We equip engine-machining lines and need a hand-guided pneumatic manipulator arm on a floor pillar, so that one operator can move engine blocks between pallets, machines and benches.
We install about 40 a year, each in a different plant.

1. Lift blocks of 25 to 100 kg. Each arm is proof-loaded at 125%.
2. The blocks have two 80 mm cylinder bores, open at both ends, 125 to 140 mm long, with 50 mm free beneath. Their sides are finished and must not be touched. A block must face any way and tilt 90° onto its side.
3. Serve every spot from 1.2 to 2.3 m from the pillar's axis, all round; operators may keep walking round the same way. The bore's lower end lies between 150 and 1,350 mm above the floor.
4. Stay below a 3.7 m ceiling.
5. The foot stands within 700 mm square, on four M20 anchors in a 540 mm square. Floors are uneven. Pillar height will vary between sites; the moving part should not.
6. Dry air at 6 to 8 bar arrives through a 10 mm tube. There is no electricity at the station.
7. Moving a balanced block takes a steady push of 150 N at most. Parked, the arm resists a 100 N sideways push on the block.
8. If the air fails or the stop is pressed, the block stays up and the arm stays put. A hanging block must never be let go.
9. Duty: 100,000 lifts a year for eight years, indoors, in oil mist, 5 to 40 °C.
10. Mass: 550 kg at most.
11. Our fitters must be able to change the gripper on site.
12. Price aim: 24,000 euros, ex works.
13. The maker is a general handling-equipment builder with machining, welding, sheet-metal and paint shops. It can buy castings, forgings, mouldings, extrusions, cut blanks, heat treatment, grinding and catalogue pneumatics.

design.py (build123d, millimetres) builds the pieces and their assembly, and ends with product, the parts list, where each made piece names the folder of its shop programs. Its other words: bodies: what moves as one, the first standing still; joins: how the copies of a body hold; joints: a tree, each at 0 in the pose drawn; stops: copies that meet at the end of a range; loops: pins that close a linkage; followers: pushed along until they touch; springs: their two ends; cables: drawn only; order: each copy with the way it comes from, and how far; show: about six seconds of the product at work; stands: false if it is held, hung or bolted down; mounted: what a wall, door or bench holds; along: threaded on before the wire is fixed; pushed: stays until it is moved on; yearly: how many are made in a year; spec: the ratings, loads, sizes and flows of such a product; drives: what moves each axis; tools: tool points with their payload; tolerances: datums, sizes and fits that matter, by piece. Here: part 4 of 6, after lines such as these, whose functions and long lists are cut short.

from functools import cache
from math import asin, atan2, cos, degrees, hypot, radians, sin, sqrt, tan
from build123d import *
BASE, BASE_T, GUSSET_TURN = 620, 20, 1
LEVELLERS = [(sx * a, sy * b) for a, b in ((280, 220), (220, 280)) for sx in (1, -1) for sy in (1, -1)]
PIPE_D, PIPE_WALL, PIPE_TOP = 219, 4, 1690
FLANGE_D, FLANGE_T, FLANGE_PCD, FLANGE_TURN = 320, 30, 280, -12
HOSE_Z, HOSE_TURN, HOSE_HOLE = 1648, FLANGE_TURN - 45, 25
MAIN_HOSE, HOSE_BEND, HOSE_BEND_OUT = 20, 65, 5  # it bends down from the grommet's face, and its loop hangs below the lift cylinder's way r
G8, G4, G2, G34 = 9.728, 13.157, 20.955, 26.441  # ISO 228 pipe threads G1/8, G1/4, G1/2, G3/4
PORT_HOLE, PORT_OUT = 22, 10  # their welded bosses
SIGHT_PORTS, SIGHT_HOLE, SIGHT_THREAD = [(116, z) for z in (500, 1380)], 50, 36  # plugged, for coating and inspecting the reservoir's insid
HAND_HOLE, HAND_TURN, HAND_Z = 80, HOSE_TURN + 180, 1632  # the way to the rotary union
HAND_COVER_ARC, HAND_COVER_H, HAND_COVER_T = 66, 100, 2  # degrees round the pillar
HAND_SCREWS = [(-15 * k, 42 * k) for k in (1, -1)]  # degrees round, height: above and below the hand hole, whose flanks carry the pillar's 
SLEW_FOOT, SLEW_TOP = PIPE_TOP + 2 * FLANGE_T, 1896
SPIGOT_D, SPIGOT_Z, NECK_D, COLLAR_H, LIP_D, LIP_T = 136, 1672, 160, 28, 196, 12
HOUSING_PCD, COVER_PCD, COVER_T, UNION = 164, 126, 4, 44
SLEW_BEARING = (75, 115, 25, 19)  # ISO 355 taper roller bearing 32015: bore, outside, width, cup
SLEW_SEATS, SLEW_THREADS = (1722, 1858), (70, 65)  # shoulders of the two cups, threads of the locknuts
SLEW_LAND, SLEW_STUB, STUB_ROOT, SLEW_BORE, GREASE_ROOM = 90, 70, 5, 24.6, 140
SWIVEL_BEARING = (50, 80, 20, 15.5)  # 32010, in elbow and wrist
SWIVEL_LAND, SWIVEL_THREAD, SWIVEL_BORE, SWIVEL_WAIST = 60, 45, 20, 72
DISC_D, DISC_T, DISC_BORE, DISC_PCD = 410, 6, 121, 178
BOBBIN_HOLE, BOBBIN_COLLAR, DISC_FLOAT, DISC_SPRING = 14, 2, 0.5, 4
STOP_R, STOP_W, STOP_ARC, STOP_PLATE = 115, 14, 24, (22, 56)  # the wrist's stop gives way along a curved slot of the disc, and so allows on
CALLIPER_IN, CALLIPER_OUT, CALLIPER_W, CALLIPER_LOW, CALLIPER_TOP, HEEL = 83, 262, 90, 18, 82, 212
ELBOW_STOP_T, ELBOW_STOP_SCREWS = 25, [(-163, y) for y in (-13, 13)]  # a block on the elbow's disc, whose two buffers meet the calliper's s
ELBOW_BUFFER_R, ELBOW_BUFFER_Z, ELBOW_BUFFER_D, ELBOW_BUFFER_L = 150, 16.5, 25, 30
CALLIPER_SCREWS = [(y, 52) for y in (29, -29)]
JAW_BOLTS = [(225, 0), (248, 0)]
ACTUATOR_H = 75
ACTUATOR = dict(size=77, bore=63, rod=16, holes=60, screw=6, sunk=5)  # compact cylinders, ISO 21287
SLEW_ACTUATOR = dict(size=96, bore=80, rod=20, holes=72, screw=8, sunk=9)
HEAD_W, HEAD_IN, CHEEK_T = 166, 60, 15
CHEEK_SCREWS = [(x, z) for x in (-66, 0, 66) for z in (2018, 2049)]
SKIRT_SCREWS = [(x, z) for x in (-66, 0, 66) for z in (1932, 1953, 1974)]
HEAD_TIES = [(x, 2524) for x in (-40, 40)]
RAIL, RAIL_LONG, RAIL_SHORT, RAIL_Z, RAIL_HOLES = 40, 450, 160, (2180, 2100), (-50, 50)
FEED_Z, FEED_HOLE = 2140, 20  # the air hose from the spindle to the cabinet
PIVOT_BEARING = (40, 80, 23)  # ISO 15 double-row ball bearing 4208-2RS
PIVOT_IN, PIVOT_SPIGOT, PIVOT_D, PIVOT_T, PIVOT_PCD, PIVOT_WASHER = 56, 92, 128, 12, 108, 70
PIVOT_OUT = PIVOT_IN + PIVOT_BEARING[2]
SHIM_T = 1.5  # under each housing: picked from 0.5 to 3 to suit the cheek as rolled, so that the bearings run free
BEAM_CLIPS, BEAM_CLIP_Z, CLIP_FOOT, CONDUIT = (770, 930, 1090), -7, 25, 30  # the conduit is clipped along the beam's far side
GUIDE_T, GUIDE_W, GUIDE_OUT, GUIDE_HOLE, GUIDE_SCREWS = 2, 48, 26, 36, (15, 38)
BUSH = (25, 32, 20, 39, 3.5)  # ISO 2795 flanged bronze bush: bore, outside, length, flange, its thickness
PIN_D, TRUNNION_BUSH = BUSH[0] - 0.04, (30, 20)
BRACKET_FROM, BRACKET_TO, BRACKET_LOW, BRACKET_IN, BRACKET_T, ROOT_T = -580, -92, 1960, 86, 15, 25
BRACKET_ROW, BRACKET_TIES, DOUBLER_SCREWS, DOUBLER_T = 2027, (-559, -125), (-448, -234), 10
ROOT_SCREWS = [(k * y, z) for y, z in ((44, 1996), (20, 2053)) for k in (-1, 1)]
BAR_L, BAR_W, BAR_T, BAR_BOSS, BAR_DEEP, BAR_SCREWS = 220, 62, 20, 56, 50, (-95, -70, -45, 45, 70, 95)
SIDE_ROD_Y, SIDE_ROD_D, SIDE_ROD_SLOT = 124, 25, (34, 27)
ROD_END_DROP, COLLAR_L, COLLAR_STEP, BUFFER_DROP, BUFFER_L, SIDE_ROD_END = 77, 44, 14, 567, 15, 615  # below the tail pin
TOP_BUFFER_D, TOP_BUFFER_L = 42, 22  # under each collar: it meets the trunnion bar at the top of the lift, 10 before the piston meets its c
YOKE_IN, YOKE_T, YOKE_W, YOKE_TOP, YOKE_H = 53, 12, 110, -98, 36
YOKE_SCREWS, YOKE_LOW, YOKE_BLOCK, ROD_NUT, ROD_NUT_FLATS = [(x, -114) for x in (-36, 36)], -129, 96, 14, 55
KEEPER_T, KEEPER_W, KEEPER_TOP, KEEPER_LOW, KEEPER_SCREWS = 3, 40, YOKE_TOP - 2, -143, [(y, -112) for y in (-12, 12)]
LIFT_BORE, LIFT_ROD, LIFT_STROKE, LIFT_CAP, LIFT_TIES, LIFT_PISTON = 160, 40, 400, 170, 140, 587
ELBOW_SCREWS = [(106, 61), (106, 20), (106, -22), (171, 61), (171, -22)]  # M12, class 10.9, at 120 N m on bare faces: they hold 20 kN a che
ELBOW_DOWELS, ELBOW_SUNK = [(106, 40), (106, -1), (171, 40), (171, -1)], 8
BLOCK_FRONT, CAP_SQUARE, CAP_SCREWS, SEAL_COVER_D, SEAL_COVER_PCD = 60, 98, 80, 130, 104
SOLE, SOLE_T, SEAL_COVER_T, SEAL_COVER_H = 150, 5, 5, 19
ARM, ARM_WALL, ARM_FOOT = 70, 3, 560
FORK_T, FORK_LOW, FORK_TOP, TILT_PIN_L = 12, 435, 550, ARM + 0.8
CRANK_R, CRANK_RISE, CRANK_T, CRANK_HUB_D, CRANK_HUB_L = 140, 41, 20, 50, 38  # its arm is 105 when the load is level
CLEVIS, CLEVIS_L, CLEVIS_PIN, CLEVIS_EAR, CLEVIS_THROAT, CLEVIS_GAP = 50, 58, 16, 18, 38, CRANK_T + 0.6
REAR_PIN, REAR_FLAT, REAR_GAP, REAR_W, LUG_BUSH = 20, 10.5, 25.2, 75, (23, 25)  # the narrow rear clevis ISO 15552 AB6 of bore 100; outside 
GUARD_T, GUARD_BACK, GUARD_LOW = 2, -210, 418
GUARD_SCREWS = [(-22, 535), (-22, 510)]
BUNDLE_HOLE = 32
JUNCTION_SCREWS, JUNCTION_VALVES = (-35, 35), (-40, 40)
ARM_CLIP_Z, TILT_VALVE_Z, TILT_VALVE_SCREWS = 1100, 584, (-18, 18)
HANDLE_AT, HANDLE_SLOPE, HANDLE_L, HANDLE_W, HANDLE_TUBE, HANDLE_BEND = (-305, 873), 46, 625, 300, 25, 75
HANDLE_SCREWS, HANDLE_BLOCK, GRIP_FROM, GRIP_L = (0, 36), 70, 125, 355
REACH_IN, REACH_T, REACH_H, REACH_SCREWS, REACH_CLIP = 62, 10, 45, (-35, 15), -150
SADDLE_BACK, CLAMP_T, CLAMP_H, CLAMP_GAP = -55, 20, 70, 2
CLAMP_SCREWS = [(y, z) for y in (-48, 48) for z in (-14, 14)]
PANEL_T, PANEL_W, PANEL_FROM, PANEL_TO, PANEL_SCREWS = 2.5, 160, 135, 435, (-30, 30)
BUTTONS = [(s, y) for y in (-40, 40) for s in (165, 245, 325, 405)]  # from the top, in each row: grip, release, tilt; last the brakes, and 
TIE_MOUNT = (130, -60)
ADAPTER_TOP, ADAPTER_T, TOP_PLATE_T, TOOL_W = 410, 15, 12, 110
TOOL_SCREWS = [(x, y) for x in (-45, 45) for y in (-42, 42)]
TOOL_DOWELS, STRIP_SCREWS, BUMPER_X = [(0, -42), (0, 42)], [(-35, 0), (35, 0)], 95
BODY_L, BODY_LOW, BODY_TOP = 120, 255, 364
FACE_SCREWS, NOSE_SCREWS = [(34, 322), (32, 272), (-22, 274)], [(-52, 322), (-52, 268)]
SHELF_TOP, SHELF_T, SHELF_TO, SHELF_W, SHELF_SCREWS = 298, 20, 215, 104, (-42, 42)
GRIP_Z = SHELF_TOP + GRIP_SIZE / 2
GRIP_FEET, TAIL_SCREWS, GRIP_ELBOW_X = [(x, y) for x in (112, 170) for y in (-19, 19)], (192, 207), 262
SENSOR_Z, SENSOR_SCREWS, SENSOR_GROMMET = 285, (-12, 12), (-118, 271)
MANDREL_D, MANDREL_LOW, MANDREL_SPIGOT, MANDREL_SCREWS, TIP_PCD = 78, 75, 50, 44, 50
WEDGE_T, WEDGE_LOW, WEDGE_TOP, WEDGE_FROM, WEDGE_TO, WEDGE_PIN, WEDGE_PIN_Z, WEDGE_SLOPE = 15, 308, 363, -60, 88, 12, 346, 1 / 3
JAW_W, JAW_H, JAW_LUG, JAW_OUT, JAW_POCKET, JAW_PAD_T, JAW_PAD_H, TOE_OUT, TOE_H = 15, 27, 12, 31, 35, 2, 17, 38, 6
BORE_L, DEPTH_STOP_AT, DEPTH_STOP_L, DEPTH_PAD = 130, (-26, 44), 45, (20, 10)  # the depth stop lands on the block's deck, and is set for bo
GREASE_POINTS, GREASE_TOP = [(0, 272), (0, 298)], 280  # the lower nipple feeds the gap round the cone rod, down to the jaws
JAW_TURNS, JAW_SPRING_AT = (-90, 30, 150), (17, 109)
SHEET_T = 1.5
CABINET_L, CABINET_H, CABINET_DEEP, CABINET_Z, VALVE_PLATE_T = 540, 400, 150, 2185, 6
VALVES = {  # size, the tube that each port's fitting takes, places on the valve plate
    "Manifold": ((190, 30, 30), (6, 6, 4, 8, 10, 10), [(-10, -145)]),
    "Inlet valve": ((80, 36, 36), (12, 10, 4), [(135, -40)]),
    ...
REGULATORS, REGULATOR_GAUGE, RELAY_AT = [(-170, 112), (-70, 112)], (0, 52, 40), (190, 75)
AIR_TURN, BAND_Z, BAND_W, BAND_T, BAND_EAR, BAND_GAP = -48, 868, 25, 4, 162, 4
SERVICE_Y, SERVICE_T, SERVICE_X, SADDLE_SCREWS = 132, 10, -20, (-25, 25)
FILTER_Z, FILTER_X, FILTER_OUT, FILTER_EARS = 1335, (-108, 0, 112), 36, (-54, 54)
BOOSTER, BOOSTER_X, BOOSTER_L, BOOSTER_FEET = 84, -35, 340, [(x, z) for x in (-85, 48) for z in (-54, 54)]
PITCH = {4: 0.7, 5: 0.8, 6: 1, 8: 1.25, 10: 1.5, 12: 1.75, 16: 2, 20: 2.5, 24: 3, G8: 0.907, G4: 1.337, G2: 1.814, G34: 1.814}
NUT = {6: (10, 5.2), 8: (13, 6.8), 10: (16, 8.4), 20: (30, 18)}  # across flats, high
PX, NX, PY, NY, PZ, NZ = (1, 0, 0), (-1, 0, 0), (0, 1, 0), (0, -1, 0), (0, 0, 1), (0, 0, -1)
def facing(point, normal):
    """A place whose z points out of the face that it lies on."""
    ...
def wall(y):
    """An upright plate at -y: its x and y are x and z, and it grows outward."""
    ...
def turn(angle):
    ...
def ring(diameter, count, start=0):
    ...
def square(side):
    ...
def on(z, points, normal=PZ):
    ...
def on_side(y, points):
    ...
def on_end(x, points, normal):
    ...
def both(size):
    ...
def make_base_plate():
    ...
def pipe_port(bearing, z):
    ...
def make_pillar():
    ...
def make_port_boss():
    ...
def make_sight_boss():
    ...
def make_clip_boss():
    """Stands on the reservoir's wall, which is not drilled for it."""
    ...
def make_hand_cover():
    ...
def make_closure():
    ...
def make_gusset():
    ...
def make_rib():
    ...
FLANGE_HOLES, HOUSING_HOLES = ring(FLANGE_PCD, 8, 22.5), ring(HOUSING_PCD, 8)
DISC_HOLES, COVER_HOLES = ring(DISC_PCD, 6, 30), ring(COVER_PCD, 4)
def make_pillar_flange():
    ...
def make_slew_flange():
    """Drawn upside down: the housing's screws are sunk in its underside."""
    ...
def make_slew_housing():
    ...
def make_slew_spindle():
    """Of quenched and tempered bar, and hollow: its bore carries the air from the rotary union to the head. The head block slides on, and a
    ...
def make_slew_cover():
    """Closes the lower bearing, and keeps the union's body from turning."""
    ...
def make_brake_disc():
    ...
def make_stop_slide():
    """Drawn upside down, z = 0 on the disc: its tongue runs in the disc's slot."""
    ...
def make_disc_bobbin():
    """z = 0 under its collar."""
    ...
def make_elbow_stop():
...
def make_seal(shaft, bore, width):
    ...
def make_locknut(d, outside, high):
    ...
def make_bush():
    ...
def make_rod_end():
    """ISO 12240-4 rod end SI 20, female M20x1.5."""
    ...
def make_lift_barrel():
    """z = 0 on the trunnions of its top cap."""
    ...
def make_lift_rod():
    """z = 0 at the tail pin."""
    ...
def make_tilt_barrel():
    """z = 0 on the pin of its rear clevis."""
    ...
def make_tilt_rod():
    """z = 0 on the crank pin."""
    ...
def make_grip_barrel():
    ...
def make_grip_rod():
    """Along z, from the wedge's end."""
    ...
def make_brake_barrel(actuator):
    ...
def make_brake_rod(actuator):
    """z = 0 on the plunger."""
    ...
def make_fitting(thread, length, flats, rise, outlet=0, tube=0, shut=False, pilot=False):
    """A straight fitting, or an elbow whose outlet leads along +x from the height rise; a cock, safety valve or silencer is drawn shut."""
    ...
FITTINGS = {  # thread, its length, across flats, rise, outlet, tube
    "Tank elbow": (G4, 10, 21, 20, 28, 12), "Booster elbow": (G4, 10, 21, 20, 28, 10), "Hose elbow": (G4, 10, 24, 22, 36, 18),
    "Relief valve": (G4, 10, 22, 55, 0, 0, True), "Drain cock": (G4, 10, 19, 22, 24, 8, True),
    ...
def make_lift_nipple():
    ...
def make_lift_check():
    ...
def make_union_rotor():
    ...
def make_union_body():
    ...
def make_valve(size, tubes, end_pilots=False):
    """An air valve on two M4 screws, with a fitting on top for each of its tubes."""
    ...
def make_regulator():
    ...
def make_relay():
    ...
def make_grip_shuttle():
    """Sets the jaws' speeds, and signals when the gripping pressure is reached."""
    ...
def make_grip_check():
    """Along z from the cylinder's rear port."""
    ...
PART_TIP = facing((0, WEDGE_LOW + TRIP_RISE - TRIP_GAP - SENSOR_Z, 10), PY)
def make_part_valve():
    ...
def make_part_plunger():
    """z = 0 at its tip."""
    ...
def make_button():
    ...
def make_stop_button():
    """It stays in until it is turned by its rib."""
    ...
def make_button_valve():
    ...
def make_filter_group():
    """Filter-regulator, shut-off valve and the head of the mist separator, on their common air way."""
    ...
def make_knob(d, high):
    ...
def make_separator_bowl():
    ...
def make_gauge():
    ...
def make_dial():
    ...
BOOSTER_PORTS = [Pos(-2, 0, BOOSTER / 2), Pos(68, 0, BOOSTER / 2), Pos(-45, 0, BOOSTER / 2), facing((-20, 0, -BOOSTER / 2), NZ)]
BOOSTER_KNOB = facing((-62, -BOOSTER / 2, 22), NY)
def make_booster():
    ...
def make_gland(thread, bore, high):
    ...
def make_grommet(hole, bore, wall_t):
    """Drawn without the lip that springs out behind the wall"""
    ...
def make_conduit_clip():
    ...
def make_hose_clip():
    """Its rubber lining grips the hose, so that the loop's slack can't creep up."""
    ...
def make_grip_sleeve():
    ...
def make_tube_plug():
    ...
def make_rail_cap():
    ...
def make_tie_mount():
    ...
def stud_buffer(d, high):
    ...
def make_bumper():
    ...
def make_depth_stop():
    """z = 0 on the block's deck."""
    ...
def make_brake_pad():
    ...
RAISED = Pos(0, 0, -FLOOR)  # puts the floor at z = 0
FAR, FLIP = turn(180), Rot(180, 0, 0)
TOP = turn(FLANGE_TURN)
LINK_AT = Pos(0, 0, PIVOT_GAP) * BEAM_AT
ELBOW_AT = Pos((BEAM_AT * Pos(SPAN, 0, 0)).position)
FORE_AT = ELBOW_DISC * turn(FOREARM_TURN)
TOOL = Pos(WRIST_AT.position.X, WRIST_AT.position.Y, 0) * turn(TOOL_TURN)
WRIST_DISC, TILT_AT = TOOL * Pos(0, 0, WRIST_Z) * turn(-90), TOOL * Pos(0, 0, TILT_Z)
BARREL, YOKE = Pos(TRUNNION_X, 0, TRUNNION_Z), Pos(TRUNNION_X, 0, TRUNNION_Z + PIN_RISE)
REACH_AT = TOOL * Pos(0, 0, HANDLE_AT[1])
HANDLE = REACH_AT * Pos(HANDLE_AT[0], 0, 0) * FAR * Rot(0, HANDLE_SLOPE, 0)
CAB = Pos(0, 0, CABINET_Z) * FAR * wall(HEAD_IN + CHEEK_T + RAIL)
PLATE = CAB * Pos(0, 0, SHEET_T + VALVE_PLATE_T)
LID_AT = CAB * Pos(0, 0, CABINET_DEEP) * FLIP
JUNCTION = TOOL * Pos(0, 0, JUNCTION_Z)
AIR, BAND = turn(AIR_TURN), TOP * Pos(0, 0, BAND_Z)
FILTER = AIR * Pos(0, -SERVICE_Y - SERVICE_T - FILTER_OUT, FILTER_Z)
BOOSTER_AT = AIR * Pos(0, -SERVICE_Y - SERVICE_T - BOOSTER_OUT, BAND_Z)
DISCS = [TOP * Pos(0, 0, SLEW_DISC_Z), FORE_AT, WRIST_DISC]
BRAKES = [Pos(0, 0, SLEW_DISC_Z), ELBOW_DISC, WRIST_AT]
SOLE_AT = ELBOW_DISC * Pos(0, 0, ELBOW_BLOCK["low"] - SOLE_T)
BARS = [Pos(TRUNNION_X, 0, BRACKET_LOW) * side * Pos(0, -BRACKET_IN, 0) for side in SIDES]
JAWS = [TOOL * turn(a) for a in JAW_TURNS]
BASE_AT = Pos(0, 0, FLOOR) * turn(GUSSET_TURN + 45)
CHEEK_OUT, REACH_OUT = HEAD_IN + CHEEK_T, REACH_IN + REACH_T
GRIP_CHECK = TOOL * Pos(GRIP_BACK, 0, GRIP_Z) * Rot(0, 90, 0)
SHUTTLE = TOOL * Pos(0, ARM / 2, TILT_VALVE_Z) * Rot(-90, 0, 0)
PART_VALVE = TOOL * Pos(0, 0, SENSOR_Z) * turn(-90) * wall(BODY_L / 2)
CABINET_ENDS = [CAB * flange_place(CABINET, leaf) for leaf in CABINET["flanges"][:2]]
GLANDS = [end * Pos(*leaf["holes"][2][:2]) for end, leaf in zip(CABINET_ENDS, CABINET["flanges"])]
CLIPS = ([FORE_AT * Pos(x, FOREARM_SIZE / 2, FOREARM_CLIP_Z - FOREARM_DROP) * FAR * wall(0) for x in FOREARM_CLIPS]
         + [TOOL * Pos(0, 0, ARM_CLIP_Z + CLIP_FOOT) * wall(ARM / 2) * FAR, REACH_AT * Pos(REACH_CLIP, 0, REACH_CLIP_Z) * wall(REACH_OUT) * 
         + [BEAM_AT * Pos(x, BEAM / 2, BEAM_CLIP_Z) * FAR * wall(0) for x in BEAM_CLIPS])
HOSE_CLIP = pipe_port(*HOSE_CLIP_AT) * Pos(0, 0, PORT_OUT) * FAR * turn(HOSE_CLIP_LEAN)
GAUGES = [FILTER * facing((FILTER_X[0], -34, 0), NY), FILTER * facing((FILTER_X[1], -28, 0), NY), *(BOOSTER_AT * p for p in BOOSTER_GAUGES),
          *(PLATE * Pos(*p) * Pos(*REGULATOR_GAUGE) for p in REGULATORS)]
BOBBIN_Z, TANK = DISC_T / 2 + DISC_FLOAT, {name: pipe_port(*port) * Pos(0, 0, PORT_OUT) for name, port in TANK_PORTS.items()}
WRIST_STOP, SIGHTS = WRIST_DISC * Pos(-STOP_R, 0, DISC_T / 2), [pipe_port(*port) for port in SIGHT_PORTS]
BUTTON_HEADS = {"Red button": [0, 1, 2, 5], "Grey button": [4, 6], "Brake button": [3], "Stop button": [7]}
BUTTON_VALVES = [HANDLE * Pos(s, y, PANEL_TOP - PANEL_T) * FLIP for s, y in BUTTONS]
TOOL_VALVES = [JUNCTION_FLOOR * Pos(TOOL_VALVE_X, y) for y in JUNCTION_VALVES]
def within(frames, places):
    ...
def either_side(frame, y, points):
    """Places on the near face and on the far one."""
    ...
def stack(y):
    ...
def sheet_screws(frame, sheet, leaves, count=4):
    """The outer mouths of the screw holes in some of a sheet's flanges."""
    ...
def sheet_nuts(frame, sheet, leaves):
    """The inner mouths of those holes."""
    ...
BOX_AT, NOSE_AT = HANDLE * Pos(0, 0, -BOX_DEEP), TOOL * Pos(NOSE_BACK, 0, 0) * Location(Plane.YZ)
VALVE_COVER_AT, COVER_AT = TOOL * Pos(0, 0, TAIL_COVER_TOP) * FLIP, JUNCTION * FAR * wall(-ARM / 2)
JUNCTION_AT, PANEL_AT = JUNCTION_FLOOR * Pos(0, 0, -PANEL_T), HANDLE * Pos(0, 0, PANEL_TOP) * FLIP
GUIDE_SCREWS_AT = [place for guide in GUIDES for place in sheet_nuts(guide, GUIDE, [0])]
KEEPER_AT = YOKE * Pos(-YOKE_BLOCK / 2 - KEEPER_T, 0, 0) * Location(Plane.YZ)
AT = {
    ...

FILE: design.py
    "Bundle grommet": [JUNCTION_AT * Pos(TOOL_VALVE_X, 0) * FLIP], "Valve nut": within([JUNCTION_AT], on(0, TOOL_VALVE_SCREWS, NZ)),
    "Tilt valve": TOOL_VALVES[:1], "Tool valve": TOOL_VALVES[1:], "Grip shuttle": [SHUTTLE],

    "Handle saddle": [REACH_AT], "Handle clamp": [REACH_AT * turn(90) * wall(ARM / 2)], "Handle arm": [REACH_AT * wall(y) for y in (REACH_IN, -REACH_OUT)],
    "Handle block": [HANDLE], "Handle spacer": [HANDLE * Pos(0, k * (REACH_OUT + HANDLE_SPACER / 2), 0) for k in (1, -1)], "Handle frame": [HANDLE],
    "Grip sleeve": [HANDLE * Pos(GRIP_FROM, y, 0) * Rot(0, 90, 0) for y in (HANDLE_LEG, -HANDLE_LEG)],
    "Tube plug": [HANDLE * Pos(HANDLE_TOP, y, 0) * Rot(0, -90, 0) for y in (HANDLE_LEG, -HANDLE_LEG)],
    "Crush tube": either_side(HANDLE, HANDLE_W / 2, [(s, 0) for s in HANDLE_SCREWS]), "Button panel": [PANEL_AT], "Button box": [BOX_AT],
    "Tie mount": within([HANDLE], on_side(PANEL_W / 2 + SHEET_T, [TIE_MOUNT])),
    **{name: within([HANDLE], on(PANEL_TOP, [BUTTONS[k] for k in numbers])) for name, numbers in BUTTON_HEADS.items()},
    "Button valve": BUTTON_VALVES[:7], "Stop valve": BUTTON_VALVES[7:],

    "Adapter": [TOOL * Pos(0, 0, ADAPTER_TOP - ADAPTER_T)], "Top plate": [TOOL * Pos(0, 0, TOP_PLATE_Z)], "Tool dowel": within([TOOL], on(TOP_PLATE_Z + 2, TOOL_DOWELS)),
    "Tool post": [TOOL * Pos(x, y) for x, y in TOOL_SCREWS], "Thrust strip": [TOOL], "Bumper": [TOOL * Pos(BUMPER_X, 0, TOP_PLATE_Z + TOP_PLATE_T)],
    "Gripper body": [TOOL], "Face plate": [TOOL * wall(TOOL_W / 2)], "Shelf": [TOOL], "Wedge": [TOOL * wall(-WEDGE_T / 2)],
    "Cone rod": [TOOL], "Wedge pin": [TOOL * Pos(0, 0, WEDGE_PIN_Z) * wall(-15)], "Mandrel": [TOOL], "Mandrel tip": [TOOL * Pos(0, 0, MANDREL_LOW) * FLIP * turn(180)],
    "Jaw": within(JAWS, [wall(-JAW_W / 2)]), "Jaw pad": within(JAWS, [Pos(JAW_OUT, 0, MANDREL_LOW + JAW_H - JAW_PAD_H / 2 - 0.5) * Location(Plane.YZ)]),
    "Jaw spring": within(JAWS, [facing((JAW_SPRING_AT[0], 0, JAW_SPRING_AT[1]), PX)]),
    "Depth stop": [TOOL * Pos(*DEPTH_STOP_AT, MANDREL_LOW + TOE_H + BORE_L + 1)], "Depth stop nut": within([TOOL], on(BODY_LOW, [DEPTH_STOP_AT], NZ)),
    "Grease nipple": within([TOOL], on_side(TOOL_W / 2, GREASE_POINTS)),
    "Grip barrel": [TOOL], "Grip rod": [TOOL * Pos(WEDGE_TO, 0, GRIP_Z) * Rot(0, 90, 0)], "Grip check valve": [GRIP_CHECK], "Part valve": [PART_VALVE],
    "Part plunger": [PART_VALVE * PART_TIP], "Nose grommet": within([TOOL], on_side(TOOL_W / 2 + SHEET_T, [SENSOR_GROMMET])), "Nose cover": [NOSE_AT], "Valve cover": [VALVE_COVER_AT],
    "Blue elbow": [TOOL * Pos(GRIP_ELBOW_X, 0, GRIP_Z + 15) * FAR, BOOSTER_AT * BOOSTER_PORTS[1] * turn(200)],

    "Long rail": [Pos(0, CHEEK_OUT + RAIL / 2, RAIL_Z[0]) * Rot(0, 90, 0)], "Short rail": [Pos(0, CHEEK_OUT + RAIL / 2, RAIL_Z[1]) * Rot(0, 90, 0)],
    "Cabinet": [CAB], "Cabinet lid": [LID_AT], "Valve plate": [CAB * Pos(0, 0, SHEET_T)], "Feed grommet": [PLATE * Pos(*CABINET_FEED), facing((0, HEAD_IN, FEED_Z), NY)],

    "Clinch nut": [end * Pos(u, v, SHEET_T) for end in CABINET_ENDS for u, v, _ in CLINCH_HOLES] + sheet_nuts(JUNCTION_AT, JUNCTION_BASE, [0]) + sheet_nuts(PANEL_AT, BUTTON_PANEL, [0, 1]),
    "Hose gland": [GLANDS[0] * FLIP], "Hose gland nut": [GLANDS[0] * Pos(0, 0, SHEET_T)], "Conduit gland": [GLANDS[1] * FLIP], "Conduit gland nut": [GLANDS[1] * Pos(0, 0, SHEET_T)],
    **{name: [PLATE * Pos(*p) for p in places] for name, (_, _, places) in VALVES.items()},
    "Regulator": [PLATE * Pos(*p) for p in REGULATORS], "Relay": [PLATE * Pos(*RELAY_AT)],

    "Band": [BAND * FAR, BAND], "Band nut": [BAND * facing((k * BAND_BOLT, BAND_GAP / 2 + BAND_T, 0), PY) for k in (1, -1)],
    "Service saddle": [AIR * Pos(0, 0, BAND_Z - SADDLE_T / 2)], "Service plate": [AIR * wall(SERVICE_Y)],
    "Filter group": [FILTER], "Regulator knob": [FILTER * Pos(FILTER_X[0], 0, 56)], "Shut-off knob": [FILTER * Pos(FILTER_X[1], 0, 28)],
    "Filter drain": [FILTER * Pos(FILTER_X[0], 0, -146) * FLIP], "Separator bowl": [FILTER * Pos(FILTER_X[2], 0, -72)],
    "Filter elbow": [FILTER * Pos(FILTER_X[0] - 36, 0, 0) * Rot(0, -90, 0) * FAR, FILTER * Pos(FILTER_X[2] + 46, 0, 0) * Rot(0, 90, 0)],
    "Gauge": GAUGES, "Dial": within(GAUGES, [Pos(0, 0, 35)]), "Booster": [BOOSTER_AT], "Booster knob": [BOOSTER_AT * BOOSTER_KNOB],
    "Booster fitting": [BOOSTER_AT * BOOSTER_PORTS[0]], "Booster elbow": [BOOSTER_AT * BOOSTER_PORTS[2] * turn(170)],
}

SCREWS = {  # standard, thread, length, places
    "Leveller": ("ISO4017", 20, 45, within([BASE_AT], on(45, LEVELLERS))),
    "Flange screw": ("ISO4762", 16, 70, within([TOP], on(SLEW_FOOT + 3, FLANGE_HOLES))),
    "Housing screw": ("ISO4762", 12, 35, within([TOP], on(SLEW_FOOT - FLANGE_T + 13, HOUSING_HOLES, NZ))),
    "Cover screw": ("ISO4762", 5, 12, within([TOP], on(SPIGOT_Z - COVER_T, COVER_HOLES, NZ))),
    "Hand cover screw": ("ISO7380", 4, 6, [pipe_port(HAND_TURN + a, HAND_Z + z) * Pos(0, 0, HAND_COVER_T) for a, z in HAND_SCREWS]),
    "Disc screw": ("ISO4762", 8, 40, within(DISCS, on(BOBBIN_Z + BOBBIN_COLLAR, DISC_HOLES))),
    "Stop screw": ("ISO4762", 8, 25, [WRIST_STOP * Pos(0, 0, BOBBIN_COLLAR)]),
    "Stop peg": ("ISO4762", 10, 16, within(BRAKES[2:], on(CALLIPER_LOW, [(STOP_R, 0)], NZ))),
    "Elbow stop screw": ("ISO4762", 12, 30, within([FORE_AT], on(-DISC_T / 2, ELBOW_STOP_SCREWS, NZ))),
    "Slew calliper screw": ("ISO4762", 8, 45, within(BRAKES[:1], on_end(CALLIPER_SEAT, CALLIPER_SCREWS, PX))),
    "Calliper screw": ("ISO4762", 8, 65, within(BRAKES[1:], on_end(CALLIPER_SEAT, CALLIPER_SCREWS, PX))),
    "Jaw bolt": ("ISO4762", 10, 120, within(BRAKES, on(CALLIPER_TOP, JAW_BOLTS))),
    "Slew actuator screw": ("ISO4762", 8, 80, within(BRAKES[:1], on(CALLIPER_TOP + ACTUATOR_H - SLEW_ACTUATOR["sunk"], actuator_screws(SLEW_ACTUATOR)))),
    "Actuator screw": ("ISO4762", 6, 80, within(BRAKES[1:], on(CALLIPER_TOP + ACTUATOR_H - ACTUATOR["sunk"], actuator_screws(ACTUATOR)))),
    "Cheek screw": ("ISO4762", 10, 20, either_side(Pos(), CHEEK_OUT - 10, CHEEK_SCREWS + SKIRT_SCREWS)),
    "Tie screw": ("ISO4762", 8, 20, either_side(Pos(), CHEEK_OUT - 8, HEAD_TIES)),
    "Root screw": ("ISO4762", 16, 50, on_end(-HEAD_W / 2 - ROOT_T, ROOT_SCREWS, NX)),
    "Bracket screw": ("ISO4762", 10, 20, either_side(Pos(), BRACKET_IN + BRACKET_T - 9, [(x, BRACKET_ROW) for x in BRACKET_TIES])),
    "Doubler screw": ("ISO4762", 10, 16, either_side(Pos(), BRACKET_IN + BRACKET_T - 9, [(x, BRACKET_ROW) for x in DOUBLER_SCREWS])),
    "Bar screw": ("ISO4762", 8, 35, within(BARS, on(-BAR_T, [(x, -BRACKET_T / 2) for x in BAR_SCREWS], NZ))),
    "Yoke screw": ("ISO4762", 10, 30, either_side(YOKE, YOKE_IN + YOKE_T, YOKE_SCREWS)),
    "Keeper screw": ("ISO4762", 6, 12, within([KEEPER_AT], on(0, KEEPER_SCREWS, NZ))),
    "Rod end screw": ("ISO10642", 10, 25, either_side(YOKE, ROD_END_OUT + 7, [(0, 0)])),
    "Pivot housing screw": ("ISO4762", 8, 20, within(stack(CHEEK_OUT + SHIM_T + PIVOT_T - 7), on(0, PIVOT_HOLES))),
    "Pivot screw": ("ISO10642", 16, 40, stack(PIVOT_OUT + PIVOT_T)),
    "Eye screw": ("ISO4026", 24, 100, [LINK_AT * facing((-PIVOT_BEARING[0] / 2 - 100, 0, 0), NX)]),
    "Elbow screw": ("ISO4762", 12, 25, either_side(ELBOW_AT, CHEEK_OUT - ELBOW_SUNK, ELBOW_SCREWS)),
    "Seal cover screw": ("ISO4762", 6, 20, within([SOLE_AT], on(-SEAL_COVER_T, ring(SEAL_COVER_PCD, 4), NZ))),
    "Cap screw": ("ISO7380", 5, 10, within(AT["Swivel cap"], on(2, square(CAP_SCREWS)))),
    "Wrist screw": ("ISO4762", 8, 16, within([WRIST_DISC], on(WRIST_FLANGE_TOP - 8, WRIST_HOLES))),
    "Clip screw": ("ISO7380", 5, 12, within([*CLIPS, HOSE_CLIP], [Pos(0, 0, 3)])),
    "Guide screw": ("ISO7380", 5, 12, GUIDE_SCREWS_AT),
    "Tilt screw": ("ISO10642", 10, 25, either_side(TILT_AT, TILT_PIN_L / 2 + 7, [(0, 0)])),
    "Guard screw": ("ISO7380", 5, 12, either_side(TOOL, ARM / 2 + GUARD_T, GUARD_SCREWS)),
    "Junction screw": ("ISO4762", 5, 12, within([JUNCTION], on_side(ARM / 2 + PANEL_T, [(0, z) for z in JUNCTION_SCREWS]))),
    "Tool valve screw": ("ISO4762", 4, 25, within(TOOL_VALVES, on(20, [(x, 0) for x in both(TOOL_VALVE[0] - 14)]))),
    "Junction cover screw": ("ISO7380", 5, 8, sheet_screws(COVER_AT, JUNCTION_COVER, [0])),
    "Shuttle screw": ("ISO4762", 5, 45, within([SHUTTLE], on(34, [(x, 0) for x in TILT_VALVE_SCREWS]))),
    "Clamp screw": ("ISO4762", 8, 40, within([REACH_AT], on_end(ARM / 2 + CLAMP_T, CLAMP_SCREWS, PX))),
    "Handle arm screw": ("ISO4762", 8, 25, either_side(REACH_AT, REACH_OUT, [(x, 0) for x in REACH_SCREWS])),
    "Handle screw": ("ISO4762", 8, 110, either_side(HANDLE, HANDLE_W / 2 + 2, [(s, 0) for s in HANDLE_SCREWS])),
    "Panel screw": ("ISO7380", 6, 16, within([HANDLE], on(PANEL_TOP, [(HANDLE_MID, y) for y in PANEL_SCREWS]))),
    "Panel end screw": ("ISO7380", 5, 12, within([HANDLE], on(PANEL_TOP, [(HANDLE_END, y) for y in PANEL_SCREWS]))),
    "Box screw": ("ISO4762", 5, 8, sheet_screws(BOX_AT, BUTTON_BOX, [0, 1])),
    "Tool screw": ("ISO4762", 10, 55, within([TOOL], on(ADAPTER_TOP - 10, TOOL_SCREWS))),
    "Strip screw": ("ISO4762", 6, 16, within([TOOL], on(TOP_PLATE_Z + TOP_PLATE_T - 7, STRIP_SCREWS))),
    "Mandrel screw": ("ISO4762", 8, 40, within([TOOL], on(MANDREL_SEAT, square(MANDREL_SCREWS)))),
    "Tip screw": ("ISO4762", 6, 25, within([TOOL], on(MANDREL_LOW - TIP_SEAT, TIP_HOLES, NZ))),
    "Shelf screw": ("ISO4762", 8, 140, within([TOOL], on_end(-BODY_L / 2, [(y, SHELF_Z) for y in SHELF_SCREWS], NX))),
    "Grip cylinder screw": ("ISO4762", 6, 30, within([TOOL], on(SHELF_TOP - SHELF_T, GRIP_FEET, NZ))),
    "Part valve screw": ("ISO4762", 4, 30, within([PART_VALVE], on(20, [(x, 0) for x in SENSOR_SCREWS]))),
    "Face screw": ("ISO7380", 5, 12, within([TOOL], on_side(-TOOL_W / 2 - GUARD_T, FACE_SCREWS))),
    "Tool cover screw": ("ISO7380", 5, 12, sheet_screws(NOSE_AT, NOSE_COVER, [0, 1], 2) + sheet_screws(VALVE_COVER_AT, VALVE_COVER, [0, 1])),
    "Cabinet screw": ("ISO4762", 8, 60, within([PLATE], on(0, CABINET_SCREWS))),
    "Valve screw": ("ISO4762", 4, 25, within([PLATE], on(20, FOOT_SCREWS + [p for name in VALVES for p in valve_screws(name)]))),
    "Lid screw": ("ISO7380", 5, 10, sheet_screws(LID_AT, LID, [0, 1])),
    "Band bolt": ("ISO4762", 10, 30, [BAND * facing((k * BAND_BOLT, -BAND_GAP / 2 - BAND_T, 0), NY) for k in (1, -1)]),
    "Saddle screw": ("ISO4762", 8, 20, within([AIR], on_side(-SERVICE_Y - SERVICE_T, [(x, BAND_Z) for x in SADDLE_SCREWS]))),
    "Filter screw": ("ISO4762", 6, 16, [FILTER * facing((x, FILTER_OUT - 6, 32), NY) for x in FILTER_EARS]),
    "Booster screw": ("ISO4762", 6, 20, [BOOSTER_AT * facing((x, BOOSTER / 2 - 2, z), NY) for x, z in BOOSTER_FEET]),
}
AT.update({name: row[3] for name, row in SCREWS.items()})
AT["Rail cap"] = within(AT["Long rail"], RAIL_ENDS)
AT["Handle washer"] = within(AT["Handle screw"], [Pos(0, 0, -2)])


def copies(name, piece):
    return [RAISED * place * piece for place in AT[name]]


def screws(name):
    return copies(name, make_screw(*SCREWS[name][:3]))


def fittings(name):
    return copies(name, make_fitting(*FITTINGS[name]))


if __name__ == "__main__":
    assembly = Compound(children=[
        *copies("Base plate", make_base_plate()),  # Base plate
        *copies("Pillar", make_pillar()),  # Pillar
        *copies("Closure", make_closure()),  # Closure
        *copies("Gusset", make_gusset()),  # Gusset
        *copies("Rib", make_rib()),  # Rib
        *copies("Pillar flange", make_pillar_flange()),  # Pillar flange
        *copies("Slew flange", make_slew_flange()),  # Slew flange
        *copies("Leveller nut", make_nut(20, 30, 10)),  # Leveller nut
        *copies("Flange washer", make_ring(17, 30, 3)),  # Flange washer
        *copies("Port boss", make_port_boss()),  # Port boss
        *copies("Sight boss", make_sight_boss()),  # Sight boss
        *copies("Sight plug", make_sight_plug()),  # Sight plug
        *copies("Clip boss", make_clip_boss()),  # Clip boss
        *copies("Hose clip", make_hose_clip()),  # Hose clip
        *fittings("Hose elbow"),  # Hose elbow
        *fittings("Tank elbow"),  # Tank elbow
        *fittings("Relief valve"),  # Relief valve
        *fittings("Drain cock"),  # Drain cock
        *copies("Hand cover", make_hand_cover()),  # Hand cover
        *copies("Pillar grommet", make_grommet(HOSE_HOLE, MAIN_HOSE, PIPE_WALL)),  # Pillar grommet
        *copies("Slew housing", make_slew_housing()),  # Slew housing
        *copies("Slew spindle", make_slew_spindle()),  # Slew spindle
        *copies("Slew cover", make_slew_cover()),  # Slew cover
        *copies("Slew cup", make_cup(SLEW_BEARING)),  # Slew cup
        *copies("Slew cone", make_cone(SLEW_BEARING)),  # Slew cone
        *copies("Slew seal", make_seal(SLEW_LAND, SLEW_BEARING[1], 10)),  # Slew seal
        *copies("Slew locknut", make_locknut(SLEW_THREADS[0], 92, 14)),  # Slew locknut
        *copies("Head locknut", make_locknut(SLEW_THREADS[1], 85, 14)),  # Head locknut
        *copies("Union rotor", make_union_rotor()),  # Union rotor
        *copies("Union body", make_union_body()),  # Union body
        *fittings("Union fitting"),  # Union fitting
        *fittings("Spindle elbow"),  # Spindle elbow
        *copies("Brake disc", make_brake_disc()),  # Brake disc
        *copies("Disc nut", make_lock_nut(8)),  # Disc nut
        *copies("Disc bobbin", make_disc_bobbin()),  # Disc bobbin
        *copies("Disc spring", make_ring(BOBBIN_HOLE + 0.2, 19, DISC_SPRING)),  # Disc spring
        *copies("Stop slide", make_stop_slide()),  # Stop slide
        *copies("Stop washer", make_ring(8.4, 24, 2)),  # Stop washer
        *copies("Stop nut", make_lock_nut(8)),  # Stop nut
        *copies("Elbow stop", make_elbow_stop()),  # Elbow stop
        *copies("Elbow buffer", stud_buffer(ELBOW_BUFFER_D, ELBOW_BUFFER_L)),  # Elbow buffer
        *copies("Slew calliper", make_slew_calliper()),  # Slew calliper
        *copies("Calliper", make_calliper()),  # Calliper
        *copies("Brake packer", make_brake_packer()),  # Brake packer
        *copies("Brake jaw", make_brake_jaw()),  # Brake jaw
        *copies("Jaw nut", make_lock_nut(10)),  # Jaw nut
        *copies("Plunger", make_plunger()),  # Plunger
        *copies("Moving pad", make_brake_pad()),  # Moving pad
        *copies("Fixed pad", make_brake_pad()),  # Fixed pad
        *copies("Brake spring", make_brake_spring()),  # Brake spring
        *copies("Brake rod", make_brake_rod(ACTUATOR)),  # Brake rod
        *copies("Brake barrel", make_brake_barrel(ACTUATOR)),  # Brake barrel
        *copies("Slew brake spring", make_slew_brake_spring()),  # Slew brake spring
        *copies("Slew brake rod", make_brake_rod(SLEW_ACTUATOR)),  # Slew brake rod
        *copies("Slew brake barrel", make_brake_barrel(SLEW_ACTUATOR)),  # Slew brake barrel
        *fittings("Brake silencer"),  # Brake silencer
        *copies("Head block", make_head_block()),  # Head block
        *copies("Head cheek", make_head_cheek()),  # Head cheek
        *copies("Far head cheek", make_far_head_cheek()),  # Far head cheek
        *copies("Head skirt", make_head_skirt()),  # Head skirt
        *copies("Head dowel", make_dowel(8, 24)),  # Head dowel
        *copies("Head tie", make_head_tie()),  # Head tie
        *copies("Bracket root", make_bracket_root()),  # Bracket root
        *copies("Bracket plate", make_bracket_plate()),  # Bracket plate
        *copies("Far bracket plate", make_far_bracket_plate()),  # Far bracket plate
        *copies("Bracket tie", make_bracket_tie()),  # Bracket tie
        *copies("Doubler", make_doubler()),  # Doubler
        *copies("Trunnion bar", make_trunnion_bar()),  # Trunnion bar
        *copies("Trunnion bush", make_ring(BUSH[0], *TRUNNION_BUSH, 0.4)),  # Trunnion bush
        *copies("Lift barrel", make_lift_barrel()),  # Lift barrel
        *copies("Lift rod", make_lift_rod()),  # Lift rod
        *copies("Lift rod nut", make_nut(36, ROD_NUT_FLATS, ROD_NUT)),  # Lift rod nut
        *copies("Lift nipple", make_lift_nipple()),  # Lift nipple
        *copies("Lift check valve", make_lift_check()),  # Lift check valve
        *fittings("Lift elbow"),  # Lift elbow
        *fittings("Lift silencer"),  # Lift silencer
        *copies("Yoke block", make_yoke_block()),  # Yoke block
        *copies("Nut keeper", make_nut_keeper()),  # Nut keeper
        *copies("Yoke plate", make_yoke_plate()),  # Yoke plate
        *copies("Tail pin", make_tail_pin()),  # Tail pin
        *copies("Yoke spacer", make_yoke_spacer()),  # Yoke spacer
        *copies("Rod end", make_rod_end()),  # Rod end
        *copies("Rod end washer", make_rod_end_washer()),  # Rod end washer
        *copies("Side rod", make_side_rod()),  # Side rod
        *copies("Stop collar", make_stop_collar()),  # Stop collar
        *copies("Top buffer", make_ring(SIDE_ROD_D - 0.5, TOP_BUFFER_D, TOP_BUFFER_L)),  # Top buffer
        *copies("Buffer washer", make_ring(21, 37, 3)),  # Buffer washer
        *copies("Lift buffer", make_ring(20, 40, BUFFER_L)),  # Lift buffer
        *copies("Buffer nut", make_lock_nut(20)),  # Buffer nut
        *copies("Pivot housing", make_pivot_housing()),  # Pivot housing
        *copies("Pivot shim", make_pivot_shim()),  # Pivot shim
        *copies("Pivot outer ring", make_outer_ring()),  # Pivot outer ring
        *copies("Pivot inner ring", make_inner_ring()),  # Pivot inner ring
        *copies("Pivot washer", make_pivot_washer()),  # Pivot washer
        *copies("Pivot pin", make_pivot_pin()),  # Pivot pin
        *copies("Link spacer", make_link_spacer()),  # Link spacer
        *copies("Beam", make_beam()),  # Beam
        *copies("Beam boss", make_beam_boss()),  # Beam boss
        *copies("Tail boss", make_tail_boss()),  # Tail boss
        *copies("Tail bush", make_bush()),  # Tail bush
        *copies("Tail cap", make_tail_cap()),  # Tail cap
        *copies("Link", make_link()),  # Link
        *copies("Head eye", make_head_eye()),  # Head eye
        *copies("Elbow eye", make_elbow_eye()),  # Elbow eye

        *copies("Elbow cheek", make_elbow_cheek()),  # Elbow cheek
        *copies("Far elbow cheek", make_far_elbow_cheek()),  # Far elbow cheek
        *copies("Elbow block", make_elbow_block()),  # Elbow block
        *copies("Elbow sole", make_elbow_sole()),  # Elbow sole
        *copies("Elbow dowel", make_dowel(8, 24)),  # Elbow dowel
        *copies("Swivel cup", make_cup(SWIVEL_BEARING)),  # Swivel cup
        *copies("Swivel cone", make_cone(SWIVEL_BEARING)),  # Swivel cone
        *copies("Seal cover", make_seal_cover()),  # Seal cover
        *copies("Swivel seal", make_seal(SWIVEL_LAND, SWIVEL_BEARING[1], 8)),  # Swivel seal
        *copies("Swivel locknut", make_locknut(SWIVEL_THREAD, 65, 13)),  # Swivel locknut
        *copies("Swivel cap", make_swivel_cap()),  # Swivel cap
        *copies("Elbow spindle", make_elbow_spindle()),  # Elbow spindle
        *copies("Elbow hub", make_elbow_hub()),  # Elbow hub
        *copies("Hub flange", make_hub_flange()),  # Hub flange
        *copies("Forearm", make_forearm()),  # Forearm
        *copies("Forearm strap", make_forearm_strap()),  # Forearm strap
        *copies("Wrist block", make_wrist_block()),  # Wrist block
        *copies("Wrist spindle", make_wrist_spindle()),  # Wrist spindle
        *copies("Conduit clip", make_conduit_clip()),  # Conduit clip
        *copies("Conduit guide", make_conduit_guide()),  # Conduit guide
        *copies("Guide grommet", make_grommet(GUIDE_HOLE, CONDUIT + 0.2, GUIDE_T)),  # Guide grommet
        *copies("Rivet nut", make_rivet_nut()),  # Rivet nut
        *copies("Arm flange", make_arm_flange()),  # Arm flange
        *copies("Drop arm", make_drop_arm()),  # Drop arm
        *copies("Arm foot", make_arm_foot()),  # Arm foot
        *copies("Fork plate", make_fork_plate()),  # Fork plate
        *copies("Lug pad", make_lug_pad()),  # Lug pad
        *copies("Cylinder lug", make_cylinder_lug()),  # Cylinder lug
        *copies("Lug bush", make_ring(REAR_PIN, *LUG_BUSH)),  # Lug bush
        *copies("Clevis bush", make_ring(CLEVIS_PIN, CLEVIS_PIN + 2, CRANK_T)),  # Clevis bush
        *copies("Crank", make_crank()),  # Crank
        *copies("Crank hub", make_crank_hub()),  # Crank hub
        *copies("Crank bush", make_bush()),  # Crank bush
        *copies("Tilt pin", make_tilt_pin()),  # Tilt pin
        *copies("Tilt washer", make_tilt_washer()),  # Tilt washer
        *copies("Tilt barrel", make_tilt_barrel()),  # Tilt barrel
        *copies("Tilt rod", make_tilt_rod()),  # Tilt rod
        *copies("Clevis", make_clevis()),  # Clevis
        *copies("Clevis nut", make_nut(20, 30, 18)),  # Clevis nut
        *copies("Clevis pin", make_clevis_pin()),  # Clevis pin
        *copies("Clevis clip", make_e_clip(12, 23, 1.3)),  # Clevis clip
        *copies("Rear pin", make_rear_pin()),  # Rear pin
        *copies("Rear clip", make_e_clip(15, 29, 1.5)),  # Rear clip
        *fittings("Upper tilt regulator"),  # Upper tilt regulator
        *fittings("Lower tilt regulator"),  # Lower tilt regulator
        *copies("Tilt guard", make_tilt_guard()),  # Tilt guard
        *copies("Rear guard", make_rear_guard()),  # Rear guard
        *copies("Junction base", make_junction_base()),  # Junction base
        *copies("Junction cover", make_junction_cover()),  # Junction cover
        *copies("Junction grommet", make_grommet(20, 14, GUARD_T)),  # Junction grommet
        *copies("Bundle grommet", make_grommet(BUNDLE_HOLE, BUNDLE_HOLE - 6, PANEL_T)),  # Bundle grommet
        *copies("Valve nut", make_clinch_nut(4)),  # Valve nut
        *copies("Tilt valve", make_valve(TOOL_VALVE, (8, 8, 8), end_pilots=True)),  # Tilt valve
        *copies("Tool valve", make_valve(TOOL_VALVE, (6, 6, 6), end_pilots=True)),  # Tool valve
        *copies("Grip shuttle", make_grip_shuttle()),  # Grip shuttle
        *copies("Handle saddle", make_handle_saddle()),  # Handle saddle
        *copies("Handle clamp", make_handle_clamp()),  # Handle clamp
        *copies("Handle arm", make_handle_arm()),  # Handle arm
        *copies("Handle block", make_handle_block()),  # Handle block
        *copies("Handle spacer", make_handle_spacer()),  # Handle spacer
        *copies("Handle frame", make_handle_frame()),  # Handle frame
        *copies("Grip sleeve", make_grip_sleeve()),  # Grip sleeve
        *copies("Tube plug", make_tube_plug()),  # Tube plug
        *copies("Crush tube", make_crush_tube()),  # Crush tube
        *copies("Button panel", make_button_panel()),  # Button panel
        *copies("Button box", make_button_box()),  # Button box
        *copies("Tie mount", make_tie_mount()),  # Tie mount
        *copies("Red button", make_button()),  # Red button
        *copies("Grey button", make_button()),  # Grey button
        *copies("Brake button", make_button()),  # Brake button
        *copies("Stop button", make_stop_button()),  # Stop button
        *copies("Button valve", make_button_valve()),  # Button valve
        *copies("Stop valve", make_button_valve()),  # Stop valve
        *copies("Adapter", make_adapter()),  # Adapter
        *copies("Top plate", make_top_plate()),  # Top plate
        *copies("Tool dowel", make_dowel(8, 24)),  # Tool dowel
        *copies("Tool post", make_tool_post()),  # Tool post
        *copies("Thrust strip", make_thrust_strip()),  # Thrust strip
        *copies("Bumper", make_bumper()),  # Bumper
        *copies("Gripper body", make_gripper_body()),  # Gripper body
        *copies("Face plate", make_face_plate()),  # Face plate
        *copies("Shelf", make_shelf()),  # Shelf
        *copies("Wedge", make_wedge()),  # Wedge
        *copies("Cone rod", make_cone_rod()),  # Cone rod
        *copies("Wedge pin", make_dowel(WEDGE_PIN, 30)),  # Wedge pin
        *copies("Mandrel", make_mandrel()),  # Mandrel
        *copies("Mandrel tip", make_mandrel_tip()),  # Mandrel tip
        *copies("Jaw", make_jaw()),  # Jaw
        *copies("Jaw pad", make_jaw_pad()),  # Jaw pad
        *copies("Jaw spring", make_jaw_spring()),  # Jaw spring
        *copies("Depth stop", make_depth_stop()),  # Depth stop
        *copies("Depth stop nut", make_nut(8, 13, 4)),  # Depth stop nut
        *copies("Grease nipple", make_grease_nipple()),  # Grease nipple
        *copies("Grip barrel", make_grip_barrel()),  # Grip barrel
        *copies("Grip rod", make_grip_rod()),  # Grip rod
        *copies("Grip check valve", make_grip_check()),  # Grip check valve
        *copies("Part valve", make_part_valve()),  # Part valve
        *copies("Part plunger", make_part_plunger()),  # Part plunger
        *copies("Nose grommet", make_grommet(20, 14, SHEET_T)),  # Nose grommet
        *copies("Nose cover", make_nose_cover()),  # Nose cover
        *copies("Valve cover", make_valve_cover()),  # Valve cover
        *fittings("Blue elbow"),  # Blue elbow
        *copies("Long rail", make_long_rail()),  # Long rail
        *copies("Short rail", make_short_rail()),  # Short rail
        *copies("Rail cap", make_rail_cap()),  # Rail cap
        *copies("Cabinet", make_cabinet()),  # Cabinet
        *copies("Cabinet lid", make_cabinet_lid()),  # Cabinet lid
        *copies("Valve plate", make_valve_plate()),  # Valve plate
        *copies("Feed grommet", make_grommet(FEED_HOLE, 14, VALVE_PLATE_T + SHEET_T)),  # Feed grommet
        *copies("Clinch nut", make_clinch_nut(5)),  # Clinch nut
        *copies("Hose gland", make_gland(25, 18.2, 24)),  # Hose gland
        *copies("Hose gland nut", make_nut(25, 32, 6)),  # Hose gland nut
        *copies("Conduit gland", make_gland(40, CONDUIT + 0.2, 26)),  # Conduit gland
        *copies("Conduit gland nut", make_nut(40, 48, 6)),  # Conduit gland nut
        *copies("Manifold", make_valve(*VALVES["Manifold"][:2])),  # Manifold
        *copies("Inlet valve", make_valve(*VALVES["Inlet valve"][:2])),  # Inlet valve
        *copies("Selector valve", make_valve(*VALVES["Selector valve"][:2])),  # Selector valve
        *copies("Blocking valve", make_valve(*VALVES["Blocking valve"][:2])),  # Blocking valve
        *copies("Dump valve", make_valve(*VALVES["Dump valve"][:2])),  # Dump valve
        *copies("Lowering valve", make_valve(*VALVES["Lowering valve"][:2])),  # Lowering valve
        *copies("Load sensor", make_valve(*VALVES["Load sensor"][:2])),  # Load sensor
        *copies("Brake valve", make_valve(*VALVES["Brake valve"][:2])),  # Brake valve
        *copies("Logic valve", make_valve(*VALVES["Logic valve"][:2])),  # Logic valve
        *copies("Regulator", make_regulator()),  # Regulator
        *copies("Relay", make_relay()),  # Relay
        *copies("Band", make_band()),  # Band
        *copies("Band nut", make_nut(10, *NUT[10])),  # Band nut
        *copies("Service saddle", make_service_saddle()),  # Service saddle
        *copies("Service plate", make_service_plate()),  # Service plate
        *copies("Filter group", make_filter_group()),  # Filter group
        *copies("Regulator knob", make_knob(44, 34)),  # Regulator knob
        *copies("Shut-off knob", make_knob(56, 48)),  # Shut-off knob
        *copies("Filter drain", make_knob(32, 34)),  # Filter drain
        *copies("Separator bowl", make_separator_bowl()),  # Separator bowl
        *fittings("Filter elbow"),  # Filter elbow
        *copies("Gauge", make_gauge()),  # Gauge
        *copies("Dial", make_dial()),  # Dial
        *copies("Booster", make_booster()),  # Booster
        *copies("Booster knob", make_knob(40, 46)),  # Booster knob
        *fittings("Booster fitting"),  # Booster fitting
        *fittings("Booster elbow"),  # Booster elbow
        *screws("Leveller"),  # Leveller
        *screws("Flange screw"),  # Flange screw
        *screws("Housing screw"),  # Housing screw
        *screws("Cover screw"),  # Cover screw
        *screws("Hand cover screw"),  # Hand cover screw
        *screws("Disc screw"),  # Disc screw
        *screws("Stop screw"),  # Stop screw
        *screws("Stop peg"),  # Stop peg
        *screws("Elbow stop screw"),  # Elbow stop screw
        *screws("Slew calliper screw"),  # Slew calliper screw
        *screws("Calliper screw"),  # Calliper screw
        *screws("Jaw bolt"),  # Jaw bolt
        *screws("Slew actuator screw"),  # Slew actuator screw
        *screws("Actuator screw"),  # Actuator screw
        *screws("Cheek screw"),  # Cheek screw
        *screws("Tie screw"),  # Tie screw
        *screws("Root screw"),  # Root screw
        *screws("Bracket screw"),  # Bracket screw
        *screws("Doubler screw"),  # Doubler screw
        *screws("Bar screw"),  # Bar screw
        *screws("Yoke screw"),  # Yoke screw
        *screws("Keeper screw"),  # Keeper screw
        *screws("Rod end screw"),  # Rod end screw
        *screws("Pivot housing screw"),  # Pivot housing screw
        *screws("Pivot screw"),  # Pivot screw
        *screws("Eye screw"),  # Eye screw
        *screws("Elbow screw"),  # Elbow screw
        *screws("Seal cover screw"),  # Seal cover screw
        *screws("Cap screw"),  # Cap screw
        *screws("Wrist screw"),  # Wrist screw
        *screws("Clip screw"),  # Clip screw
        *screws("Guide screw"),  # Guide screw
        *screws("Tilt screw"),  # Tilt screw
        *screws("Guard screw"),  # Guard screw
        *screws("Junction screw"),  # Junction screw
        *screws("Tool valve screw"),  # Tool valve screw
        *screws("Junction cover screw"),  # Junction cover screw
        *screws("Shuttle screw"),  # Shuttle screw
        *screws("Clamp screw"),  # Clamp screw
        *screws("Handle arm screw"),  # Handle arm screw
        *screws("Handle screw"),  # Handle screw
        *screws("Panel screw"),  # Panel screw
        *screws("Panel end screw"),  # Panel end screw
        *screws("Box screw"),  # Box screw
        *screws("Tool screw"),  # Tool screw
        *screws("Strip screw"),  # Strip screw
        *screws("Mandrel screw"),  # Mandrel screw
        *screws("Tip screw"),  # Tip screw
        *screws("Shelf screw"),  # Shelf screw
        *screws("Grip cylinder screw"),  # Grip cylinder screw
        *screws("Part valve screw"),  # Part valve screw
        *screws("Face screw"),  # Face screw
        *screws("Tool cover screw"),  # Tool cover screw
        *screws("Cabinet screw"),  # Cabinet screw
        *screws("Valve screw"),  # Valve screw
        *screws("Lid screw"),  # Lid screw
        *screws("Band bolt"),  # Band bolt
        *screws("Saddle screw"),  # Saddle screw
        *screws("Filter screw"),  # Filter screw
        *screws("Booster screw"),  # Booster screw
        *copies("Handle washer", make_ring(8.4, 24, 2)),  # Handle washer
    ])


# ================================================================ the product
def ids(name, *numbers):
    return [f"{name}-{n}" for n in numbers or range(1, len(AT[name]) + 1)]


def every(*names):
    return [copy for name in names for copy in ids(name)]


def share(name, k, parts):
    """The kth of equal shares of a piece's copies."""
    n = len(AT[name]) // parts
    return ids(name)[k * n:(k + 1) * n]


def place_of(copy):
    name, _, number = copy.rpartition("-")
    return AT[name][int(number) - 1]


def spot(frame, x=0, y=0, z=0):
    """A point's position above the floor."""
    return list((RAISED * frame * Pos(x, y, z)).position)


def way(frame, direction=PZ):
    return list(((frame * Pos(*direction)).position - frame.position).normalized())


def thread(male, d, pitch, place, start, end):
    """Its ends lie in the piece's own frame."""
    first, last = (list((place * Pos(0, 0, z)).position) for z in (start, end))
    return {"male": male, "d": d, "pitch": pitch, "from": first, "to": last}


def ports(places, d, depth):
    return [thread(False, d, PITCH[d], place, 0, -depth) for place in places]


YELLOW, RED, BLACK, GREY = "#f7d408 paint", "#dc1418 paint", "#17181b paint", "#c9cccf paint"
S235, S355, C45, ALLOY, DC01, AL = "mild steel S235", "structural steel S355", "steel C45", "alloy steel 42CrMo4", "steel DC01", "aluminium 6061-T6"
MADE = {
    (S235, YELLOW): ["Base plate", "Pillar", "Closure", "Port boss", "Sight boss", "Clip boss", "Hand cover", "Gusset", "Rib", "Pillar flange", "Slew flange", "Head cheek", "Far head cheek", "Head skirt", "Head tie",
                     "Bracket root", "Bracket plate", "Far bracket plate", "Bracket tie", "Doubler", "Tail cap", "Elbow sole", "Swivel cap",
                     "Hub flange", "Wrist block", "Arm flange", "Drop arm", "Arm foot", "Fork plate", "Lug pad", "Cylinder lug", "Handle arm", "Handle frame", "Top plate"],
    (S355, YELLOW): ["Slew housing", "Beam", "Beam boss", "Tail boss", "Link", "Head eye", "Elbow eye", "Elbow cheek", "Far elbow cheek", "Elbow hub", "Forearm", "Forearm strap"],
    (S235, BLACK): ["Trunnion bar", "Yoke block", "Brake jaw", "Elbow stop", "Crank", "Crank hub", "Adapter", "Band", "Service saddle"],
    (S235, "#6f747a paint"): ["Yoke plate", "Yoke spacer"],
    (S235, "zinc steel"): ["Brake disc", "Slew cover", "Link spacer", "Crush tube"],
    (C45, "blackened steel"): ["Side rod", "Stop collar", "Rod end washer", "Tilt washer", "Seal cover", "Tool post", "Plunger"],
    (C45, "zinc steel"): ["Pivot washer", "Clevis", "Clevis pin", "Disc bobbin", "Stop slide"],
    (ALLOY, "steel"): ["Slew spindle", "Elbow spindle", "Wrist spindle", "Pivot pin", "Tail pin", "Tilt pin", "Wedge", "Cone rod", "Jaw"],
    (AL, BLACK): ["Slew calliper", "Calliper", "Service plate"],
    (AL, "#1d1e21 paint"): ["Pivot housing"],
    (AL, YELLOW): ["Head block", "Elbow block", "Brake packer", "Gripper body", "Shelf", "Mandrel"],
    (AL, "aluminium"): ["Handle saddle", "Handle clamp", "Handle block", "Handle spacer", "Mandrel tip", "Valve plate"],
    ("aluminium 6063-T6", "aluminium"): ["Long rail", "Short rail"],
    (DC01, "zinc steel"): ["Pivot shim", "Nut keeper"],
    (DC01, RED): ["Tilt guard", "Rear guard", "Button box", "Nose cover", "Valve cover"],
    (DC01, YELLOW): ["Junction cover", "Button panel", "Face plate"],
    (DC01, "#55585c paint"): ["Junction base", "Conduit guide"],
    (DC01, GREY): ["Cabinet", "Cabinet lid"],
    ("phosphor bronze", "bronze"): ["Thrust strip"],
    ("spring steel", "blackened steel"): ["Slew brake spring", "Brake spring", "Jaw spring"],
    ("rubber NBR", "#b8a414 rubber"): ["Jaw pad"],  # 90 Shore A
}
PIECES = {name: {"folder": name.lower().replace(" ", "_"), "material": material, "finish": finish} for (material, finish), names in MADE.items() for name in names}
PIECES["Side rod"]["threads"] = [thread(True, 20, 1.5, Pos(), SIDE_ROD_SHOULDERS[1], SIDE_ROD_TOP), thread(True, 20, 1.5, Pos(), -SIDE_ROD_END, SIDE_ROD_SHOULDERS[0])]
PIECES["Base plate"]["threads"] = ports(on(BASE_T, LEVELLERS), 20, BASE_T)
PIECES["Port boss"]["threads"] = ports([Pos(0, 0, PORT_OUT)], G4, PORT_OUT + PIPE_WALL)
PIECES["Sight boss"]["threads"] = [thread(False, SIGHT_THREAD, 2, Pos(), PORT_OUT, -2 * PIPE_WALL)]
PIECES["Gripper body"]["threads"] = ports(on(BODY_LOW, [DEPTH_STOP_AT], NZ), 8, 22)
PIECES["Clevis"]["threads"] = [thread(False, 20, 1.5, Pos(), CLEVIS_THROAT, CLEVIS_L)]
PIECES["Stop collar"]["threads"] = [thread(False, 20, 1.5, Pos(), COLLAR_STEP, COLLAR_L)]
PIECES.update({name: {"bought": f"{standard} M{d}x{length}", "finish": "blackened steel"} for name, (standard, d, length, _) in SCREWS.items()})
PIECES.update({name: {"bought": size} for name, size in {
    "Disc nut": "ISO7040 M8", "Stop nut": "ISO7040 M8", "Jaw nut": "ISO7040 M10", "Buffer nut": "ISO10511 M20x1.5", "Band nut": "ISO4032 M10", "Clevis nut": "ISO4032 M20x1.5",
    "Leveller nut": "ISO4035 M20", "Depth stop nut": "ISO4035 M8", "Flange washer": "ISO7089 M16", "Buffer washer": "ISO7089 M20", "Tool dowel": "ISO2338 8x24",
    "Clinch nut": "CLINCH M5", "Valve nut": "CLINCH M4", "Clevis clip": "DIN6799 12"}.items()})
for name in ("Leveller nut", "Flange washer", "Band nut"):
    PIECES[name]["finish"] = "blackened steel"
for name, finish in (("Face screw", YELLOW), ("Tool cover screw", "zinc steel"), ("Clamp screw", "zinc steel"), ("Grip cylinder screw", "zinc steel"), ("Handle screw", "zinc steel"), ("Actuator screw", "zinc steel"),
                     ("Slew actuator screw", "zinc steel")):
    PIECES[name]["finish"] = finish


def buy(name, what, material, finish, grams, *threads):
    PIECES[name] = {"bought": what, "material": material, "finish": finish, "grams": grams, **({"threads": list(threads)} if threads else {})}


def buy_fitting(name, what, grams, finish="nickel"):
    d, length = FITTINGS[name][:2]
    buy(name, what, "brass", finish, grams, thread(True, d, PITCH.get(d, 1.5), Pos(), 0, -length))


def buy_nut(name, what, d, pitch, high, grams, material="steel", finish="steel"):
    buy(name, what, material, finish, grams, thread(False, d, pitch, Pos(), 0, high))


WHITE, DARK = "#ecebe4 paint", "black plastic"
LIFT_CYLINDER = f"cushioned low-friction tie-rod air cylinder for balancers, short build, bore {LIFT_BORE}, stroke {LIFT_STROKE}, head trunnions 25, 10 bar"
